**Hand-over after the visit to the storage integrator**

The customer builds solar storage and backup banks for houses and small businesses. Each bank has sixteen cells in series, standing upright. They need a sealed, rechargeable prismatic lithium iron phosphate cell, 3.2 V nominal, at 2,000,000 a year. This is a low-cost market: they compare cells by price per stored kilowatt-hour.

The rack, busbars and battery management exist already, so these sizes are fixed:

- Bay for each cell: 173.7 x 71.7 mm in plan, 204.5 mm from floor to shoulder (the top face round its edge).
- Busbars are laser-welded on top, at 207.2 mm above the floor, on centres 123 mm apart. Each needs a flat face at least 14 mm across, and the two must be level within 0.3 mm.
- End plates clamp the row across the broad faces with 3 kN.

What the cell must do:

- Store at least 280 Ah.
- Charge and discharge at 140 A continuously.
- Weigh no more than 6.5 kg, because fitters load the racks by hand.
- Work indoors at 0 to 45 °C, one cycle a day for ten years, with no service.
- If it fails and makes gas, release it upwards at 0.4 to 0.8 MPa, without throwing metal.
- Keep the case insulated from both poles. Outside, leave at least 2 mm along the surface between each terminal and the case.
- Hold its terminals against 5 N·m of twist while busbars are fitted.
- Lift straight up out of the row once the busbars are cut and the clamp is eased.

Fuse, contactor and charge control stay in the customer's pack. Processes and suppliers are ours to choose.

The designer's answer:

**Filling the bay**

The bay fixes the outside, so capacity depends on how much coated electrode I can get inside. I work inwards. The case needs an insulating film, which I fold from one 0.1 mm polyester sheet. On the narrow faces the laps and end flaps add up to 0.32 mm a side; on the broad faces there is one layer. That would leave a can of 173.06 x 71.5 mm, and any can drawn a little large would jam in the rack. I hold its length and width to ±0.15 mm. A pleat at the wrap's corners adds two layers. On the narrow faces that makes no more than the 0.32 mm already counted, but on the broad faces it could stand out by 0.22 mm a side. So I take 0.3 mm off the length and 0.15 + 2 x 0.22 = 0.59, rounded to 0.6 mm, off the width. The can is 172.76 x 70.9 mm.

For the can I compare a folded and welded box with a deep-drawn one. A drawn can needs only its rim welded, about 480 mm of seam. A box adds a floor seam and a vertical one, about 2.4 times the length, and every millimetre can leak in ten years. I draw it from aluminium 3003. Steel of the same thickness would add about half a kilo for can and lid (98 cm3 x 5.1 g/cm3) and use most of my mass margin. The wall is 0.7 mm, the same as the floor, because I don't count on ironing. The room inside is 171.36 x 69.5 mm.

The electrodes can be stacked sheets or a wound strip. In 64 mm of thickness, at 0.364 mm for each cathode, anode and two separators, a stack has about 350 sheets and gains some 2% in area. Placing 350 sheets in each of two million cells costs more than that is worth, so I wind.

One core 64 mm thick would lose room in its large round ends: about 87 turns averaging 309 mm give 26.9 m of cathode. Two cores, each 32 mm thick with 43 turns, give 2 x 13.9 m, and their tab bundles are half as thick to weld. Capacity is 13.9 m x 0.184 m x 2 faces x 2 cores x 31.3 Ah/m2 = 320 Ah. I rate the cell at 314 Ah and size the conductors for half of that, 157 A.

The anode overhangs the cathode by 1.5 mm at top and bottom, and the separator overhangs the anode by the same. The anode also has one turn more, so all the phosphate faces graphite. Dry, the cores, tapes and sleeve leave 5.2 mm of the can's width. I expect wetting and charging to take up 4 to 5 mm of it.

**157 A through a sealed lid**

A single tab would make current run along 13.9 m of thin foil. Instead each turn has two bare lugs, 40 mm wide. They gather into bundles, 1.03 mm thick in aluminium and 0.62 mm in copper, which fold under a flat connector. I allow 2.3 A/mm2 in aluminium and 3.5 in copper. The aluminium tabs carry 157 / (2 x 40 x 1.03) = 1.9, the copper ones 3.2. The connectors are 1.2 mm aluminium and 0.8 mm copper. Their necks, between the fork's root and the outer end, are 32 mm wide for each core's current and carry 2.0 and 3.1 A/mm2. The fork leaves the fill hole free on the negative side.

Each post comes up from below. Its 34 mm flange stops on the moulded PP insulator, 1.6 mm thick, and so squeezes a 2.25 mm fluororubber ring by 29%. The solid stop sets the squeeze, not the press force. A terminal plate sits on the post's shoulder and is ring-welded. A glass-filled PPS collar is then moulded between plate and lid and keeps the seal squeezed.

The negative post can't be all aluminium, because aluminium alloys with lithium at the anode's potential. Its lower 3.7 mm is copper, friction-welded to an aluminium top. The joint lies 1.2 mm above the flange, inside the seal's 1.6 mm, so the aluminium stays dry and the busbar still meets aluminium.

Against twist, the collar fills an octagonal pocket in the lid and four notches under the plate. At 5 N·m the notches alone would bear 5,000 / 12.2 / 5.6 mm2 = 73 MPa.

**Letting gas out, once**

A resealing valve would be one more thing that could leak over ten years, and a cell that has gassed is scrap anyway. I weld a scored aluminium disc under the lid. The score encloses 24 x 13 mm: 276 mm2 with a 62.8 mm edge. With 0.05 mm of annealed metal left, shearing at about 55 MPa, it opens near 55 x 0.05 x 62.8 / 276 = 0.63 MPa. An error of 0.01 mm moves that by a fifth, so the score depth is the dimension to control. Over 8 mm of one long side I leave 0.2 mm, as a hinge for the flap.

The insulator has a grille under the disc, to keep large debris out of the vent. Its seven slots open 364 mm2, more than the lid's 342 mm2 vent hole. The insulator's feet also reach down to the cores and stop them rising.

**Two million a year**

The can is drawn in eight stages with one anneal, which asks for straight walls and rounded corners. Lid, disc, plates and fill cap are stamped and coined, so their steps are shallow; the connectors are flat blanks. Posts are cold-headed and turned, so they have no undercuts. Collars and insulator are injection-moulded with draft; seals and fill plug are compression-moulded. Wrap, sleeve, spacer, tapes and labels are die-cut from roll. I buy foil, powders, separator, films and electrolyte as materials; there are no catalogue parts.

The disc is welded to the lid first. Insulator, seals, posts and plates follow, then the collars are moulded and the lid is leak-tested. The cores lie open like a book while their tabs are welded to the connectors and the connectors to the posts. The book is shut, taped and sleeved in PP film, and a slotted spacer goes beneath to lead electrolyte to holes in the sleeve. The whole insert slides into the can, the rim is welded and the cell is leak-tested through the fill hole. After drying, 0.83 litres of electrolyte and the first charge, a rubber plug keeps the fill hole's rim dry while a cap is welded over it. Vent film, wrap and top patch come last.

**What holds and what is open**

- Bay: met by calculation, except for the width of the largest can. The wrapped cell is 173.4 x 71.1 mm in plan and 204.5 mm to the shoulder. With the largest can it is 173.4 + 0.15 = 173.55 mm long and, over the pleats, 71.1 + 0.15 + 0.44 = 71.69 mm wide. The adhesive under the first layer adds 2 x 0.01 mm, which makes 71.71 mm, just over the bay's 71.7. So the can's width must be held closer than ±0.15 mm. The wrap's pleated corners are to be gauged on samples. The smaller can costs the cores 0.6 mm of their room to swell. After 5 mm of swelling only 0.2 mm is left, and 0.05 mm in the smallest can, so the swelling must be measured before the can's tools are made. The vent film stands 0.4 mm above the shoulder, well below the busbars.
- Weld faces: met, 16 mm across with a 2.4 mm dimple in the middle, 207.2 mm up, 123 mm apart. Level within 0.3 mm: to be tested. Both posts are faced to length and stop on the same insulator.
- Capacity: met by calculation, 320 Ah; the coating's yield is to be tested.
- 140 A: the current densities in tabs, connector necks and posts hold at 157 A; the posts' faces carry 157 / 196 mm2 = 0.8 A/mm2. The welds and the heat are to be tested; at an estimated 0.4 milliohm it is 140² x 0.0004 = 8 W.
- Mass: met, 5.7 kg. Electrodes of 4.0 kg, electrolyte of 1.0 and the rest come to about 5.5, and I keep 0.2 for scatter.
- Clamp, 3 kN: to be tested, and my main doubt. A 0.7 mm wall bows until it rests on the swollen cores. I rely on the two opposed loads passing through walls and cores, and not through tapes, connectors and collars. With 4 to 5 mm of swelling the two walls together have 1.2 to 0.2 mm to close, and their stress in doing so must be worked out before the can's tools are made.
- Vent pressure and hinge: to be tested. Lid and walls will bulge for good before the disc opens, and the rim weld must survive that.
- Insulation: outside, met, about 2.9 mm over the collar. Inside, the swollen cores rely on the sleeve film, so every cell gets an insulation test.
- Twist: to be tested.
- Temperature range and ten years of cycles: to be tested. Charging at 140 A near 0 °C can plate lithium on the graphite; if it does, the coatings must be thinner.
- Lifting out: to be tested on aged cells. Nothing projects from the sides, but the walls may bulge with age and the cell has no handle. So that nobody drops it, fitters need a suction lifter that holds the top patch on both sides of the vent; its grip is to be tested.
- Cost: not costed. One saving lies in the can's blank. An oval, nested on the strip, would leave less scrap than a notched rectangle.

One more risk is mine: only the 1.8 mm copper flange parts the negative connector's weld from the seal and the PP insulator. That weld has to be short, and the seal must be leak-tested after it.

For the buyer: clamped together, sixteen cells make a row 16 x 0.6 = 9.6 mm shorter than sixteen bays. Please check that your end plates and busbars can follow it.

design.py (build123d, millimetres) builds the pieces and their assembly, and ends with product, the parts list, where each made piece names the folder of its shop programs. Its other words: joins: how the copies of a body hold; flexible: thin and springy; order: each copy with the way it comes from, and how far; set: formed after fitting; in_place: wound, tied or threaded where it sits; yearly: how many are made in a year; spec: the ratings, loads, sizes and flows of such a product; turn: leaves its place by turning; tools: tool points with their payload; fills: oil, gas, sand, potting or vacuum in a vessel, not drawn.

FILE: design.py
"""Prismatic LiFePO4 cell, 3.2 V, 314 Ah."""
from math import radians, tan

from build123d import *


AMPS = 157  # fuse, contactor and battery management belong to the pack

# Outside: floor, sides and terminals mate with a prismatic bay 280 and its busbars
LENGTH, WIDTH, SHOULDER, HEIGHT, PITCH = 173.4, 71.1, 204.5, 207.2, 123  # the bay's 173.7 x 71.7 leaves room for the can's tolerance and the pleats
FILM, LAYER = 0.1, 0.11  # bare, and with its adhesive
LAP, RAMP, FOLD_R, TOP_R = 15, 0.5, 1.2, 0.3
FLAP_W, FLAP_H, FLAP_FOLD = 47, 42, 10
PATCH_L, PATCH_W, PATCH_T, PATCH_R, PATCH_GAP = 170.8, 68.9, 0.3, 1, 0.5
VENT_FILM_L, VENT_FILM_W, VENT_FILM_T, VENT_RIM_H = 31, 20, 0.2, 0.6
CODE_W, CODE_END = 14, 23.5

# Can and lid
CAN_L, CAN_W, CORNER_R, FLOOR_R = LENGTH - 2 * FILM - 4 * LAYER, WIDTH - 2 * FILM, 3.5, 2.2
WALL, LID_T, COIN = 0.7, 2, 0.6
STEP_H, LEAD_IN = 1.2, 0.5  # the lid's plug in the can
PLAY, FIT = 0.02, 0.15  # a side: at laser seams; at mouldings
LID_TOP = SHOULDER - PATCH_T - FILM
LID_Z = LID_TOP - LID_T
CAN_H = LID_Z + STEP_H - FILM
VENT_L, VENT_W = 26, 15
DISC_L, DISC_W, DISC_T = 30, 19, 0.5
SCORE_L, SCORE_W, SCORE_FLAT, SCORE_FLANK = 24, 13, 0.1, 30
SCORE_LEFT, HINGE_LEFT, HINGE_L = 0.05, 0.2, 8  # annealed metal under the score: it shears at 0.5 to 0.7 MPa
FILL_X, FILL_D, WELL_D, WELL_H, WELL_BOSS_D, CAP_D, CAP_TAPER = -30, 3, 5.4, 1, 7, 8, 20
PLUG_D, PLUG_L, PLUG_TIP_D, PLUG_HEAD_D, PLUG_HEAD_H = 3.6, 4, 2.4, 5, 0.8  # free; squeezed 17 % in the fill hole

# Terminals: flat faces for welded busbars
COLLAR_AF, COLLAR_CUT, COLLAR_H, COLLAR_RIM, COLLAR_R = 26, 6, 2.2, 0.8, 0.6
POST_D, FACE_D, BEAD_D, DIMPLE_D = 19, 16, 21.5, 2.4
BOSS_H = HEIGHT - LID_TOP - COLLAR_H
PLATE_T, BEAD_H, POST_HOLE_D, KEY_D, KEY_CIRCLE = 2, 0.2, 22, 4, 26
SHANK_D, FLANGE_D, FLANGE_T, COPPER_H, POST_R, PILOT_D, PILOT_H = 20, 34, 1.8, 3, 0.3, 8, 0.7
SEAL_D, SEAL_BORE, SEAL_T = 26, 19.8, 2.25  # free; squeezed 29 % when the flange meets the liner
DRAFT, ROOT_R = 1, 0.3  # mouldings

# Under the lid: lower insulator (liner), connectors (links) and tabs
LINER_L, LINER_W, LINER_T, LINER_R, LINER_HOLE_D = 170, 66, 1.6, 2.5, 29
FOOT_L, BASKET_L, BASKET_W, BASKET_H = 5.6, 24, 40, 5
PAD_X, PAD_L, PAD_W = 18.5, 10, 50
PEG_D, PEG_H, PEG_GRID = 4, 0.5, (140, 48, 2, 2)
GRILLE_N, GRILLE_PITCH, GRILLE_W, GRILLE_L = 7, 5, 3, 18
FLANGE_Z = LID_Z - LINER_T - FLANGE_T
LINK_L, LINK_W, LINK_X, FORK_L, FORK_W, LINK_R = 48, 52, 50, 16, 16, 3
LINK_AL, LINK_CU = 1.2, 0.8  # thicknesses for 157 A
TAB_X, TAB_W, TAB_TOP, TAB_R = 46, 40, 20, 1

# Cores: 13.9 m of cathode x 0.184 m x 2 faces x 2 cores x 31.3 Ah/m2 = 320 Ah.
# They are drawn dry, at 92 % of the can's width; wetted and charged, the graphite takes up 4 to 5 of the 5.2 left.
CORE_L, CORE_T, CORE_H, LUG_H, TURNS = 168, 32, 190, 1, 43
CATHODE_T, ANODE_T, SEPARATOR_T, AL_FOIL, CU_FOIL = 0.19, 0.15, 0.012, 0.012, 0.007
OVERHANG = 1.5  # anode past cathode, separator past anode, at each edge
TURN_T = CATHODE_T + ANODE_T + 2 * SEPARATOR_T
TAB_AL, TAB_CU = 2 * TURNS * AL_FOIL, 2 * (TURNS + 1) * CU_FOIL
CREASE_R = 0.1  # of sleeve and tapes under the cores
SPACER_L, SPACER_W, SPACER_T, WICK_D, WICK_PITCH, WICK_N = 168, 66, 0.5, 4, 24, 7
TAPE_T, TAPE_W, TAPE_LEG, TAPE_X = 0.05, 19, 40, 36
POST_COVER, TAB_COVER, TAB_COVER_Y, COVER_R = (24, 22), (44, 18), 20.5, 1  # tapes over the welds
SPACER_Z = FILM + WALL
SLEEVE_Z = SPACER_Z + SPACER_T + FILM
CORE_Z = SLEEVE_Z + TAPE_T
CORE_TOP = CORE_Z + CORE_H

# Folded films, inside: length, width, height, radius of the corners and of the floor's folds
WRAP = CAN_L, CAN_W, LID_TOP - FILM, CORNER_R, FOLD_R
SLEEVE = LINER_L, LINER_W, LID_Z - LINER_T / 2 - SLEEVE_Z, LINER_R, CREASE_R


def outline(grow=0):
    """The can in plan."""
    with BuildSketch() as plan:
        RectangleRounded(CAN_L + 2 * grow, CAN_W + 2 * grow, CORNER_R + grow)
    return plan.sketch


def octagon(grow=0):
    """The collar in plan."""
    with BuildSketch() as plan:
        Rectangle(COLLAR_AF, COLLAR_AF)
        chamfer(plan.vertices(), COLLAR_CUT)
        if grow:
            offset(amount=grow, kind=Kind.INTERSECTION)
        fillet(plan.vertices(), COLLAR_R)
    return plan.sketch


def tub(grow, height):
    """The can as a solid, its faces moved out by grow."""
    with BuildPart() as solid:
        with BuildSketch(Plane.XY.offset(-grow)):
            add(outline(grow))
        extrude(amount=height + grow)
        fillet(solid.edges().group_by(Axis.Z)[0], FLOOR_R + grow)
    return solid.part


def make_can():
    with BuildPart() as can:  # walls not ironed, so as thick as the floor
        add(tub(0, CAN_H))
        add(tub(-WALL, CAN_H), mode=Mode.SUBTRACT)
    return can.part


def make_lid(pierced=True):
    with BuildPart() as lid:
        extrude(outline(-WALL - PLAY), STEP_H)  # plug that enters the can
        chamfer(lid.edges().group_by(Axis.Z)[0], LEAD_IN)
        with BuildSketch(Plane.XY.offset(STEP_H)):
            add(outline())
        extrude(amount=LID_T - STEP_H)
        fillet(lid.edges().group_by(Axis.Z)[-1], TOP_R)
        with BuildSketch(Plane.XY.offset(LID_T)):  # raised rim that carries the vent film
            SlotOverall(VENT_FILM_L + PATCH_GAP, VENT_FILM_W + PATCH_GAP, rotation=90)
        extrude(amount=VENT_RIM_H)
        with BuildSketch():  # seat of the burst disc
            SlotOverall(DISC_L + 2 * PLAY, DISC_W + 2 * PLAY, rotation=90)
        extrude(amount=DISC_T, mode=Mode.SUBTRACT)
        with BuildSketch(Plane.XY.offset(LID_T)):  # pockets that key the collars
            with GridLocations(PITCH, 0, 2, 1):
                add(octagon())
        extrude(amount=-COIN, mode=Mode.SUBTRACT)
        with BuildSketch():  # pockets for the liner's pegs
            with GridLocations(*PEG_GRID):
                Circle(PEG_D / 2 + FIT)
        extrude(amount=COIN, mode=Mode.SUBTRACT)
        with Locations((FILL_X, 0, -WELL_H / 2)):
            Cylinder(WELL_BOSS_D / 2, WELL_H)
        with Locations((FILL_X, 0, LID_T)):  # seats of plug and cap
            Hole(WELL_D / 2, COIN + WELL_H)
            add(make_fill_cap(), mode=Mode.SUBTRACT)
        if pierced:
            extrude(lid_holes(), LID_T + VENT_RIM_H, both=True, mode=Mode.SUBTRACT)
    return lid.part


def lid_holes():
    with BuildSketch() as holes:
        SlotOverall(VENT_L, VENT_W, rotation=90)
        with GridLocations(PITCH, 0, 2, 1):
            Circle(POST_HOLE_D / 2)
        with Locations((FILL_X, 0)):
            Circle(FILL_D / 2)
    return holes.sketch


def make_burst_disc():
    with BuildPart() as disc:
        with BuildSketch():
            SlotOverall(DISC_L, DISC_W, rotation=90)
        extrude(amount=DISC_T)
        depth = DISC_T - SCORE_LEFT
        mouth = SCORE_FLAT + 2 * depth * tan(radians(SCORE_FLANK))
        with BuildSketch(Plane.XY.offset(DISC_T)):  # outer flank of the V score
            SlotOverall(SCORE_L + mouth, SCORE_W + mouth, rotation=90)
        extrude(amount=-depth, taper=SCORE_FLANK, mode=Mode.SUBTRACT)
        with BuildSketch(Plane.XY.offset(SCORE_LEFT)):  # the flap inside it
            SlotOverall(SCORE_L - SCORE_FLAT, SCORE_W - SCORE_FLAT, rotation=90)
        extrude(amount=depth, taper=SCORE_FLANK)
        with Locations((SCORE_W / 2, 0, HINGE_LEFT / 2)):  # the flap folds open about this length
            Box(mouth, HINGE_L, HINGE_LEFT)
    return disc.part


def make_lower_insulator(pierced=True):
    """Its top face, against the lid, is z = 0."""
    foot_x, foot_h = (LINER_L - FOOT_L) / 2, LID_Z - CORE_TOP
    feet = [(s * x, length, width, foot_h) for x, length, width in ((foot_x, FOOT_L, LINER_W), (PAD_X, PAD_L, PAD_W)) for s in (1, -1)]
    with BuildPart() as liner:
        with BuildSketch():
            RectangleRounded(LINER_L, LINER_W, LINER_R)
        extrude(amount=-LINER_T)
        for x, length, width, depth in *feet, (0, BASKET_L, BASKET_W, BASKET_H):  # four feet on the cores, a basket under the vent
            with BuildSketch(Plane((x, 0, -LINER_T))):
                RectangleRounded(length, width, LINER_R)
            extrude(amount=LINER_T - depth, taper=DRAFT)
            with BuildSketch(Plane((x, 0, 0))):
                RectangleRounded(length - 2 * LINER_T, width - 2 * LINER_T, LINER_R - LINER_T)
            extrude(amount=LINER_T - depth, taper=DRAFT, mode=Mode.SUBTRACT)
            fillet(liner.edges(Select.LAST).group_by(Axis.Z)[0], ROOT_R)
        with BuildSketch():  # pegs that locate it on the lid
            with GridLocations(*PEG_GRID):
                Circle(PEG_D / 2)
        extrude(amount=PEG_H, taper=DRAFT)
        if pierced:
            with BuildSketch():
                with GridLocations(PITCH, 0, 2, 1):
                    Circle(LINER_HOLE_D / 2)
                with Locations((FILL_X, 0)):
                    Circle(WELL_BOSS_D / 2 + 2 * FIT)
                with GridLocations(0, GRILLE_PITCH, 1, GRILLE_N):
                    SlotOverall(GRILLE_L, GRILLE_W)
            extrude(amount=-BASKET_H, mode=Mode.SUBTRACT)
    return liner.part


def make_post():
    """The positive post; z = 0 is the underside of the flange."""
    r, top = POST_D / 2 - PLAY, HEIGHT - FLANGE_Z
    seat = top - BOSS_H - PLATE_T  # shoulder under the terminal plate
    with BuildPart() as post:
        with BuildSketch(Plane.XZ) as section:
            Polygon((0, -PILOT_H), (PILOT_D / 2, -PILOT_H), (PILOT_D / 2, 0), (FLANGE_D / 2, 0), (FLANGE_D / 2, FLANGE_T),
                    (SHANK_D / 2, FLANGE_T), (SHANK_D / 2, seat), (r, seat), (r, top - BOSS_H), (FACE_D / 2 + BOSS_H, top - BOSS_H),
                    (FACE_D / 2, top), (DIMPLE_D / 2, top), (0, top - DIMPLE_D / 2), align=None)
            fillet([v for v in section.vertices() if v.X > 0 and v.Y <= FLANGE_T], POST_R)
        revolve()
    return post.part


def make_negative_post():
    with BuildPart() as post:  # the seal bears on the copper flange, so the aluminium stays dry
        split(make_post(), Plane.XY.offset(COPPER_H), Keep.TOP)
    return post.part


def make_negative_base():
    with BuildPart() as base:
        split(make_post(), Plane.XY.offset(COPPER_H), Keep.BOTTOM)
    return base.part


def make_post_seal():
    with BuildPart() as seal:
        for d, height in (SEAL_D, SEAL_T), (POST_HOLE_D, LINER_T + LID_T - COIN):  # the lip fills the lid's hole
            with BuildSketch():
                Circle(d / 2)
                Circle(SEAL_BORE / 2, mode=Mode.SUBTRACT)
            extrude(amount=height)
    return seal.part


def make_collar():
    """Moulded in place between lid, post and terminal plate, while the mould holds the seal squeezed."""
    with BuildPart() as collar:
        extrude(octagon(), COIN + COLLAR_H)
        draft(collar.faces().group_by(Axis.Z)[1], Plane.XY, DRAFT)
        with Locations((0, 0, COIN + COLLAR_H - PLATE_T)):
            add(make_terminal_plate(), mode=Mode.SUBTRACT)
        with Locations((0, 0, COIN + COLLAR_H)):
            CounterBoreHole(SHANK_D / 2, BEAD_D / 2, BEAD_H)
    return collar.part


def make_terminal_plate():
    with BuildPart() as plate:
        extrude(octagon(-COLLAR_RIM), PLATE_T)
        with BuildSketch():  # notches that the collar fills, against turning
            with PolarLocations(KEY_CIRCLE / 2, 4, 45):
                Circle(KEY_D / 2)
        extrude(amount=COIN, mode=Mode.SUBTRACT)
        with Locations(Plane.YX):  # clears the root of the post's shoulder
            CounterSinkHole(POST_D / 2, POST_D / 2 + POST_R / 2, counter_sink_angle=90)
        with Locations((0, 0, PLATE_T - BEAD_H / 2)):  # keeps the ring weld below the plate's face
            Cone(POST_D / 2, BEAD_D / 2, BEAD_H, mode=Mode.SUBTRACT)
    return plate.part


def make_connector(thickness):
    with BuildPart() as link:
        with BuildSketch() as plan:
            Rectangle(LINK_L, LINK_W)
            with Locations((-LINK_L / 2, 0)):  # a wing for each core, with the fill hole between
                Rectangle(2 * FORK_L, FORK_W, mode=Mode.SUBTRACT)
            fillet(plan.vertices(), LINK_R)
            with Locations((PITCH / 2 - LINK_X, 0)):  # takes the post's pilot
                Circle(PILOT_D / 2 + POST_R, mode=Mode.SUBTRACT)
        extrude(amount=thickness)
    return link.part


def winding(depth, thickness, turns):
    """Turns on a flat mandrel, in plan; the last lies that deep under the core's face."""
    with BuildSketch() as plan:  # the spiral is drawn as closed turns
        for turn in range(turns):
            for inset, mode in (depth + turn * TURN_T, Mode.ADD), (depth + turn * TURN_T + thickness, Mode.SUBTRACT):
                SlotOverall(CORE_L - 2 * inset, CORE_T - 2 * inset, mode=mode)
    return plan.sketch


def make_separator():
    """Porous film on both faces of the anode; its soft edges crush to take up the scatter in the cell's height."""
    with BuildPart() as separator:
        with BuildSketch():  # the films are one piece, joined where the core tapes lay their edges flat
            with GridLocations(2 * TAPE_X, 0, 2, 1):
                Rectangle(TAPE_W, CORE_T)
        extrude(amount=FILM)
        for depth in 0, SEPARATOR_T + ANODE_T:
            extrude(winding(depth, SEPARATOR_T, TURNS + 1), CORE_H)
    return separator.part


def electrode(depth, thickness, turns, inset, foil, link, tab_x):
    """Foil coated on both faces. Two bare lugs a turn are combed to the core's outer side and folded under the connector as its tab."""
    lugs = [s * ((CORE_T - thickness) / 2 - depth - turn * TURN_T) for turn in range(turns) for s in (1, -1)]
    outer, bundle, low, high = lugs[0] + foil / 2, len(lugs) * foil, CORE_H + LUG_H, FLANGE_Z - link - CORE_Z
    with BuildPart() as strip:
        extrude(winding(depth, thickness, turns).moved(Location((0, 0, inset))), CORE_H - 2 * inset)
        with BuildSketch(Plane.YZ.offset(tab_x - TAB_W / 2)) as tab:  # lugs that lie on each other are drawn as one
            Polygon((-outer, low), (outer, low), (outer, high), (outer - TAB_TOP, high), (outer - TAB_TOP, high - bundle),
                    (outer - bundle, high - bundle), (outer - bundle, low + bundle), (-outer, low + foil), align=None)
            fillet(tab.vertices().group_by(Axis.X)[-2], TAB_R)
            fillet(tab.vertices().group_by(Axis.X)[-1].sort_by(Axis.Y)[-1], TAB_R + bundle)
            with Locations([(y, low) for y in lugs]):
                Rectangle(foil, inset + LUG_H, align=(Align.CENTER, Align.MAX))
        extrude(amount=TAB_W)
    return strip.part


def make_anode(hand=1):
    """Graphite on copper foil, one turn longer than the cathode, so that it faces all the phosphate."""
    return electrode(SEPARATOR_T, ANODE_T, TURNS + 1, OVERHANG, CU_FOIL, LINK_CU, -hand * TAB_X)


def make_cathode(hand=1):
    """Lithium iron phosphate on aluminium foil; core B has its tabs on the other hand."""
    return electrode(ANODE_T + 2 * SEPARATOR_T, CATHODE_T, TURNS, 2 * OVERHANG, AL_FOIL, LINK_AL, hand * TAB_X)


def make_core_tape():
    """Binds both cores across their foot."""
    with BuildPart() as tape:
        with BuildSketch(Plane.YZ):
            with Locations((0, TAPE_LEG)):
                RectangleRounded(2 * (CORE_T + TAPE_T), 2 * (TAPE_LEG + TAPE_T), CREASE_R + TAPE_T)
                RectangleRounded(2 * CORE_T, 2 * TAPE_LEG, CREASE_R, mode=Mode.SUBTRACT)
        extrude(amount=TAPE_W / 2, both=True)
        split(bisect_by=Plane.XY.offset(TAPE_LEG), keep=Keep.BOTTOM)
    return tape.part


def make_weld_tape(size):
    with BuildPart() as tape:
        with BuildSketch():
            RectangleRounded(*size, COVER_R)
        extrude(amount=TAPE_T)
    return tape.part


def make_spacer():
    with BuildPart() as spacer:
        with BuildSketch():
            RectangleRounded(SPACER_L, SPACER_W, LINER_R)
            with GridLocations(WICK_PITCH, SPACER_W, WICK_N, 2):  # channels that lead electrolyte to the sleeve's holes
                SlotCenterToCenter(SPACER_W - CORE_T, WICK_D, rotation=90, mode=Mode.SUBTRACT)
        extrude(amount=SPACER_T)
    return spacer.part


def make_fill_plug():
    with BuildPart() as plug:
        with BuildSketch(Plane.XZ):
            Polygon((0, -PLUG_L), (PLUG_TIP_D / 2, -PLUG_L), (PLUG_D / 2, -PLUG_L / 2), (PLUG_D / 2, 0),
                    (PLUG_HEAD_D / 2, 0), (PLUG_HEAD_D / 2, PLUG_HEAD_H), (0, PLUG_HEAD_H), align=None)
        revolve()
    return plug.part


def make_fill_cap():
    """Its top is z = 0; the cone centres it in the lid and closes the seam."""
    with BuildPart() as cap:
        with BuildSketch():
            Circle(CAP_D / 2)
        extrude(amount=-COIN, taper=CAP_TAPER)
    return cap.part


def make_vent_film():
    with BuildPart() as film:
        with BuildSketch():
            SlotOverall(VENT_FILM_L, VENT_FILM_W, rotation=90)
        extrude(amount=VENT_FILM_T)
    return film.part


def make_top_patch():
    with BuildPart() as patch:
        with BuildSketch():
            RectangleRounded(PATCH_L, PATCH_W, PATCH_R)
            with GridLocations(PITCH, 0, 2, 1):
                add(octagon(2 * FIT), mode=Mode.SUBTRACT)
            SlotOverall(VENT_FILM_L + 2 * PATCH_GAP, VENT_FILM_W + 2 * PATCH_GAP, rotation=90, mode=Mode.SUBTRACT)
            Rectangle(CODE_END, CODE_W, align=(Align.MIN, Align.CENTER), mode=Mode.SUBTRACT)
        extrude(amount=PATCH_T)
    return patch.part


def skin(length, width, height, corner, fold, top=0):
    """Film round a box, turned over its top edge if that has a radius."""
    with BuildPart() as film:
        for grow, mode in (FILM, Mode.ADD), (0, Mode.SUBTRACT):
            with BuildPart(mode=mode) as box:
                with BuildSketch(Plane.XY.offset(-grow)):
                    RectangleRounded(length + 2 * grow, width + 2 * grow, corner + grow)
                extrude(amount=height + grow * (2 if top else 1))
                fillet(box.edges().group_by(Axis.Z)[0], fold + grow)
                if top:
                    fillet(box.edges().group_by(Axis.Z)[-1], top + grow)
        with Locations((0, 0, height)):
            Box(length - 2 * corner, width - 2 * corner, corner, mode=Mode.SUBTRACT)
    return film.part


def folded_film(length, width, height, corner, fold, top=0):
    """One sheet, folded under the floor, pleated shut at the corners and lapped on both narrow faces."""
    end, flat = length / 2, width / 2 - corner
    with BuildPart() as flaps:  # the floor's ends, folded up over the laps
        add(skin(length + 4 * LAYER, width, height, corner, fold))
        with BuildSketch(Plane.YZ):
            Polygon((0, -FILM), (flat, -FILM), (flat, fold), (FLAP_W / 2, FLAP_FOLD), (FLAP_W / 2, FLAP_H), (0, FLAP_H), align=None)
            mirror(about=Plane.YZ)
        extrude(amount=length, both=True, mode=Mode.INTERSECT)
    with BuildPart() as film:
        add(skin(length, width, height, corner, fold, top))  # the pleats are drawn one film thick
        gap = [(end + x, LAP / 2 + y) for x, y in ((0, 0), (FILM, 0), (FILM, RAMP), (0, RAMP))]
        under = [(end, LAP / 2 + RAMP), (end + LAYER, LAP / 2), (end + LAYER, -LAP / 2)]
        lap = under + [(x + FILM, y) for x, y in reversed(under)]
        for points, mode in (gap, Mode.SUBTRACT), (lap, Mode.ADD):  # the rear edge climbs over the front one
            with BuildSketch(Plane.XY.offset(fold)):
                Polygon(*points, align=None)
                mirror(about=Plane.YZ)
            extrude(amount=height - top - fold, mode=mode)
        add(flaps)
    return film.part


def make_wrap():
    return folded_film(*WRAP, TOP_R)


def make_sleeve():
    with BuildPart() as sleeve:
        add(folded_film(*SLEEVE))
        extrude(sleeve_holes(), -FILM, mode=Mode.SUBTRACT)
    return sleeve.part


def sleeve_holes():
    with BuildSketch() as holes:
        with GridLocations(WICK_PITCH, CORE_T, WICK_N, 2):
            Circle(WICK_D / 2)
    return holes.sketch


if __name__ == "__main__":
    seal, collar, plate = make_post_seal(), make_collar(), make_terminal_plate()
    core_a, core_b = Location((0, CORE_T / 2, CORE_Z)), Location((0, -CORE_T / 2, CORE_Z), 180)
    separator, core_tape, weld_tape, tab_tape = make_separator(), make_core_tape(), make_weld_tape(POST_COVER), make_weld_tape(TAB_COVER)
    tab_welds = [(x, s * TAB_COVER_Y, FLANGE_Z - t - TAPE_T) for s in (1, -1) for x, t in ((TAB_X, LINK_AL + TAB_AL), (-TAB_X, LINK_CU + TAB_CU))]
    assembly = Compound(children=[
        Location((0, 0, FILM)) * make_can(),  # Can-1
        Location((0, 0, LID_Z)) * make_lid(),  # Lid-1
        Location((0, 0, LID_Z)) * make_burst_disc(),  # Burst disc-1
        Location((0, 0, LID_Z)) * make_lower_insulator(),  # Lower insulator-1
        Location((PITCH / 2, 0, FLANGE_Z)) * make_post(),  # Positive post-1
        Location((-PITCH / 2, 0, FLANGE_Z)) * make_negative_post(),  # Negative post-1
        Location((-PITCH / 2, 0, FLANGE_Z)) * make_negative_base(),  # Negative base-1
        *[Location((s * PITCH / 2, 0, LID_Z - LINER_T)) * seal for s in (1, -1)],  # Post seal
        Location((PITCH / 2, 0, LID_TOP - COIN)) * collar,  # Positive collar-1
        Location((-PITCH / 2, 0, LID_TOP - COIN)) * collar,  # Negative collar-1
        *[Location((s * PITCH / 2, 0, LID_TOP + COLLAR_H - PLATE_T)) * plate for s in (1, -1)],  # Terminal plate
        Location((LINK_X, 0, FLANGE_Z - LINK_AL)) * make_connector(LINK_AL),  # Positive connector-1
        Location((-LINK_X, 0, FLANGE_Z - LINK_CU), 180) * make_connector(LINK_CU),  # Negative connector-1
        *[Location((s * PITCH / 2, 0, FLANGE_Z - t - TAPE_T)) * weld_tape for s, t in ((1, LINK_AL), (-1, LINK_CU))],  # Weld tape
        *[Location(weld) * tab_tape for weld in tab_welds],  # Tab tape
        core_a * make_cathode(),  # Cathode A-1
        core_a * make_anode(),  # Anode A-1
        core_b * make_cathode(-1),  # Cathode B-1
        core_b * make_anode(-1),  # Anode B-1
        *[core * separator for core in (core_a, core_b)],  # Separator
        *[Location((s * TAPE_X, 0, CORE_Z)) * core_tape for s in (1, -1)],  # Core tape
        Location((0, 0, SLEEVE_Z)) * make_sleeve(),  # Core sleeve-1
        Location((0, 0, SPACER_Z)) * make_spacer(),  # Bottom spacer-1
        Location((FILL_X, 0, LID_TOP - COIN - WELL_H)) * make_fill_plug(),  # Fill plug-1
        Location((FILL_X, 0, LID_TOP)) * make_fill_cap(),  # Fill cap-1
        Location((0, 0, LID_TOP + VENT_RIM_H)) * make_vent_film(),  # Vent film-1
        Location((0, 0, FILM)) * make_wrap(),  # Wrap-1
        Location((0, 0, SHOULDER - PATCH_T)) * make_top_patch(),  # Top patch-1
    ])

AL, PURE_AL, CU = "aluminium 3003-H14", "aluminium 1050-H14", "copper ETP"
PIECES = {
    "Can": ("can", AL, "aluminium"),
    "Lid": ("lid", AL, "aluminium"),
    "Burst disc": ("burst_disc", PURE_AL, "aluminium"),
    "Lower insulator": ("lower_insulator", "PP", "white plastic"),
    "Positive post": ("positive_post", PURE_AL, "aluminium"),
    "Negative post": ("negative_post", PURE_AL, "aluminium"),
    "Negative base": ("negative_base", CU, "copper"),
    "Post seal": ("post_seal", "rubber FKM", "black rubber"),
    "Positive collar": ("collar", "PPS-GF40", "#c9ab78 plastic"),
    "Negative collar": ("collar", "PPS-GF40", "black plastic"),
    "Terminal plate": ("terminal_plate", AL, "aluminium"),
    "Positive connector": ("positive_connector", PURE_AL, "aluminium"),
    "Negative connector": ("negative_connector", CU, "copper"),
    "Weld tape": ("weld_tape", "polyimide film", "#c98a1e plastic"),
    "Tab tape": ("tab_tape", "polyimide film", "#c98a1e plastic"),
    # coated foils: a cathode weighs 1.24 kg and an anode 0.76 kg, not what solid metal would
    "Cathode A": ("cathode_a", "aluminium winding", "dark grey"),
    "Cathode B": ("cathode_b", "aluminium winding", "dark grey"),
    "Anode A": ("anode_a", "copper winding", "copper"),
    "Anode B": ("anode_b", "copper winding", "copper"),
    "Separator": ("separator", "insulation winding", "white plastic"),  # ceramic-coated porous polyethylene
    "Core tape": ("core_tape", "polyester film", "#2f9e62 plastic"),
    "Core sleeve": ("core_sleeve", "PP", "#dfe6e8 plastic"),
    "Bottom spacer": ("bottom_spacer", "PP", "white plastic"),
    "Fill plug": ("fill_plug", "rubber EPDM", "black rubber"),
    "Fill cap": ("fill_cap", AL, "aluminium"),
    "Vent film": ("vent_film", "polyester film", "#0f86cf plastic"),
    "Wrap": ("wrap", "polyester film", "#1b2478 plastic"),
    "Top patch": ("top_patch", "PC", "#17100e plastic"),
}
FILMS = "Wrap", "Core sleeve", "Core tape", "Weld tape", "Tab tape", "Vent film", "Top patch"
FOLDED_ON = "Wrap", "Core sleeve"
CORES = ("A", 1, 1), ("B", 2, -1)  # hand, number, side
ABOVE, BELOW = [0, 0, 1], [0, 0, -1]


def put(way, travel, *copies):
    return {"put": copies, "from": way, "travel": travel}


product = {
    "name": "Prismatic LiFePO4 cell, 3.2 V 314 Ah",
    "yearly": 2000000,
    "pieces": {name: {"folder": folder, "material": material, "finish": finish, "flexible": name in FILMS, "set": name in FOLDED_ON}
               for name, (folder, material, finish) in PIECES.items()},
    "joins": [
        # laser welds
        ["Lid-1", "Can-1", "weld"], ["Burst disc-1", "Lid-1", "weld"], ["Fill cap-1", "Lid-1", "weld"],
        ["Terminal plate-1", "Positive post-1", "weld"], ["Terminal plate-2", "Negative post-1", "weld"],
        ["Positive connector-1", "Positive post-1", "weld"], ["Negative connector-1", "Negative base-1", "weld"],
        # friction weld; the pole is turned to size afterwards
        ["Negative post-1", "Negative base-1", "weld"],
        *[[f"{pole} collar-1", insert, "overmould"] for n, pole in ((1, "Positive"), (2, "Negative"))
          for insert in ("Lid-1", f"Terminal plate-{n}", f"{pole} post-1")],
        # ultrasonic welds of the tabs
        *[[f"{strip} {hand}-1", f"{pole} connector-1", "weld"] for pole, strip in (("Positive", "Cathode"), ("Negative", "Anode")) for hand in "AB"],
        # hot pressing bonds the separators' PVDF coat to the electrodes
        *[[f"Separator-{n}", f"{strip} {hand}-1", "glue"] for strip in ("Cathode", "Anode") for hand, n, _ in CORES],
        # heat tacks
        ["Core sleeve-1", "Lower insulator-1", "weld"], ["Bottom spacer-1", "Core sleeve-1", "weld"],
        # self-adhesive films
        ["Wrap-1", "Can-1", "glue"], ["Top patch-1", "Wrap-1", "glue"], ["Top patch-1", "Lid-1", "glue"], ["Vent film-1", "Lid-1", "glue"],
        ["Weld tape-1", "Positive connector-1", "glue"], ["Weld tape-2", "Negative connector-1", "glue"],
        *[[f"Tab tape-{n}", f"{strip}-1", "glue"] for n, strip in enumerate(("Cathode A", "Anode A", "Cathode B", "Anode B"), 1)],
        *[[f"Core tape-{n}", f"Separator-{core}", "glue"] for n in (1, 2) for core in (1, 2)],
        ["Fill plug-1", "Lid-1", "press"],
    ],
    "order": [
        {"group": "negative pole", "steps": [{"put": ["Negative base-1"]}, put(ABOVE, 10, "Negative post-1")]},
        *[{"group": f"core {hand}", "steps": [
            {"put": [f"Separator-{n}"]},  # all four strips are wound at once
            *[{"put": [f"{strip} {hand}-1"], "in_place": "wound"} for strip in ("Anode", "Cathode")],
            put([0, -side, 0], CORE_T, f"Tab tape-{2 * n - 1}", f"Tab tape-{2 * n}")]}  # stuck on once the tabs are welded
          for hand, n, side in CORES],
        {"group": "insert", "steps": [
            {"put": ["Lid-1"]},
            put(BELOW, 10, "Burst disc-1"),
            put(BELOW, 10, "Lower insulator-1"),
            put(BELOW, 20, "Post seal-1", "Post seal-2"),
            put(BELOW, 20, "Positive post-1"),
            put(BELOW, 20, "@negative pole"),
            put(ABOVE, 10, "Terminal plate-1", "Terminal plate-2"),
            *[{"put": [f"{pole} collar-1"], "in_place": "poured"} for pole in ("Positive", "Negative")],  # insert-moulded
            # the connectors come with the tabs welded on and both cores lying open like a book
            put(BELOW, 20, "Positive connector-1", "Negative connector-1"),
            put(BELOW, 20, "Weld tape-1", "Weld tape-2"),
            *[{"put": [f"@core {hand}"], "turn": {"at": [0, side * CORE_T, FLANGE_Z - LINK_AL], "axis": [side, 0, 0], "angle": 90},
               "from": [0, side, 0], "travel": 20} for hand, _, side in CORES],  # the book is shut about the tabs' folds
            put(BELOW, 60, "Core tape-1", "Core tape-2"),
            put(BELOW, 220, "Core sleeve-1"),  # as a U; its ends are then folded shut
            put(BELOW, 10, "Bottom spacer-1")]},
        {"put": ["Can-1"]},
        put(ABOVE, 220, "@insert"),
        put(ABOVE, 10, "Fill plug-1"),  # after drying, filling and the first charge
        put(ABOVE, 10, "Fill cap-1"),
        put(ABOVE, 10, "Vent film-1"),
        put(BELOW, 220, "Wrap-1"),  # as a U; ends and rim are then folded down
        put(ABOVE, 10, "Top patch-1"),
    ],
    "fills": [{"in": "Can-1", "of": "LiPF6 electrolyte", "litres": 0.83}],  # 0.52 soaks into the cores' pores, and 0.13 of gas room stays
    "spec": {"size": [LENGTH, WIDTH, HEIGHT], "grams": 5700, "volts": 3.2, "amps": AMPS, "ka": 8, "watts_lost": 10,
             "loads": [{"on": "Can-1", "newtons": 3000, "way": [0, -s, 0], "at": [0, s * CAN_W / 2, CAN_H / 2]} for s in (1, -1)],  # the pack's clamp
             "mates": [["Can-1", "prismatic 280"]],
             "swap": {"pull": ABOVE, "grip": "Wrap-1", "live": False, "tools": True}},  # the pack is switched off; the cell keeps its 3.2 V
}
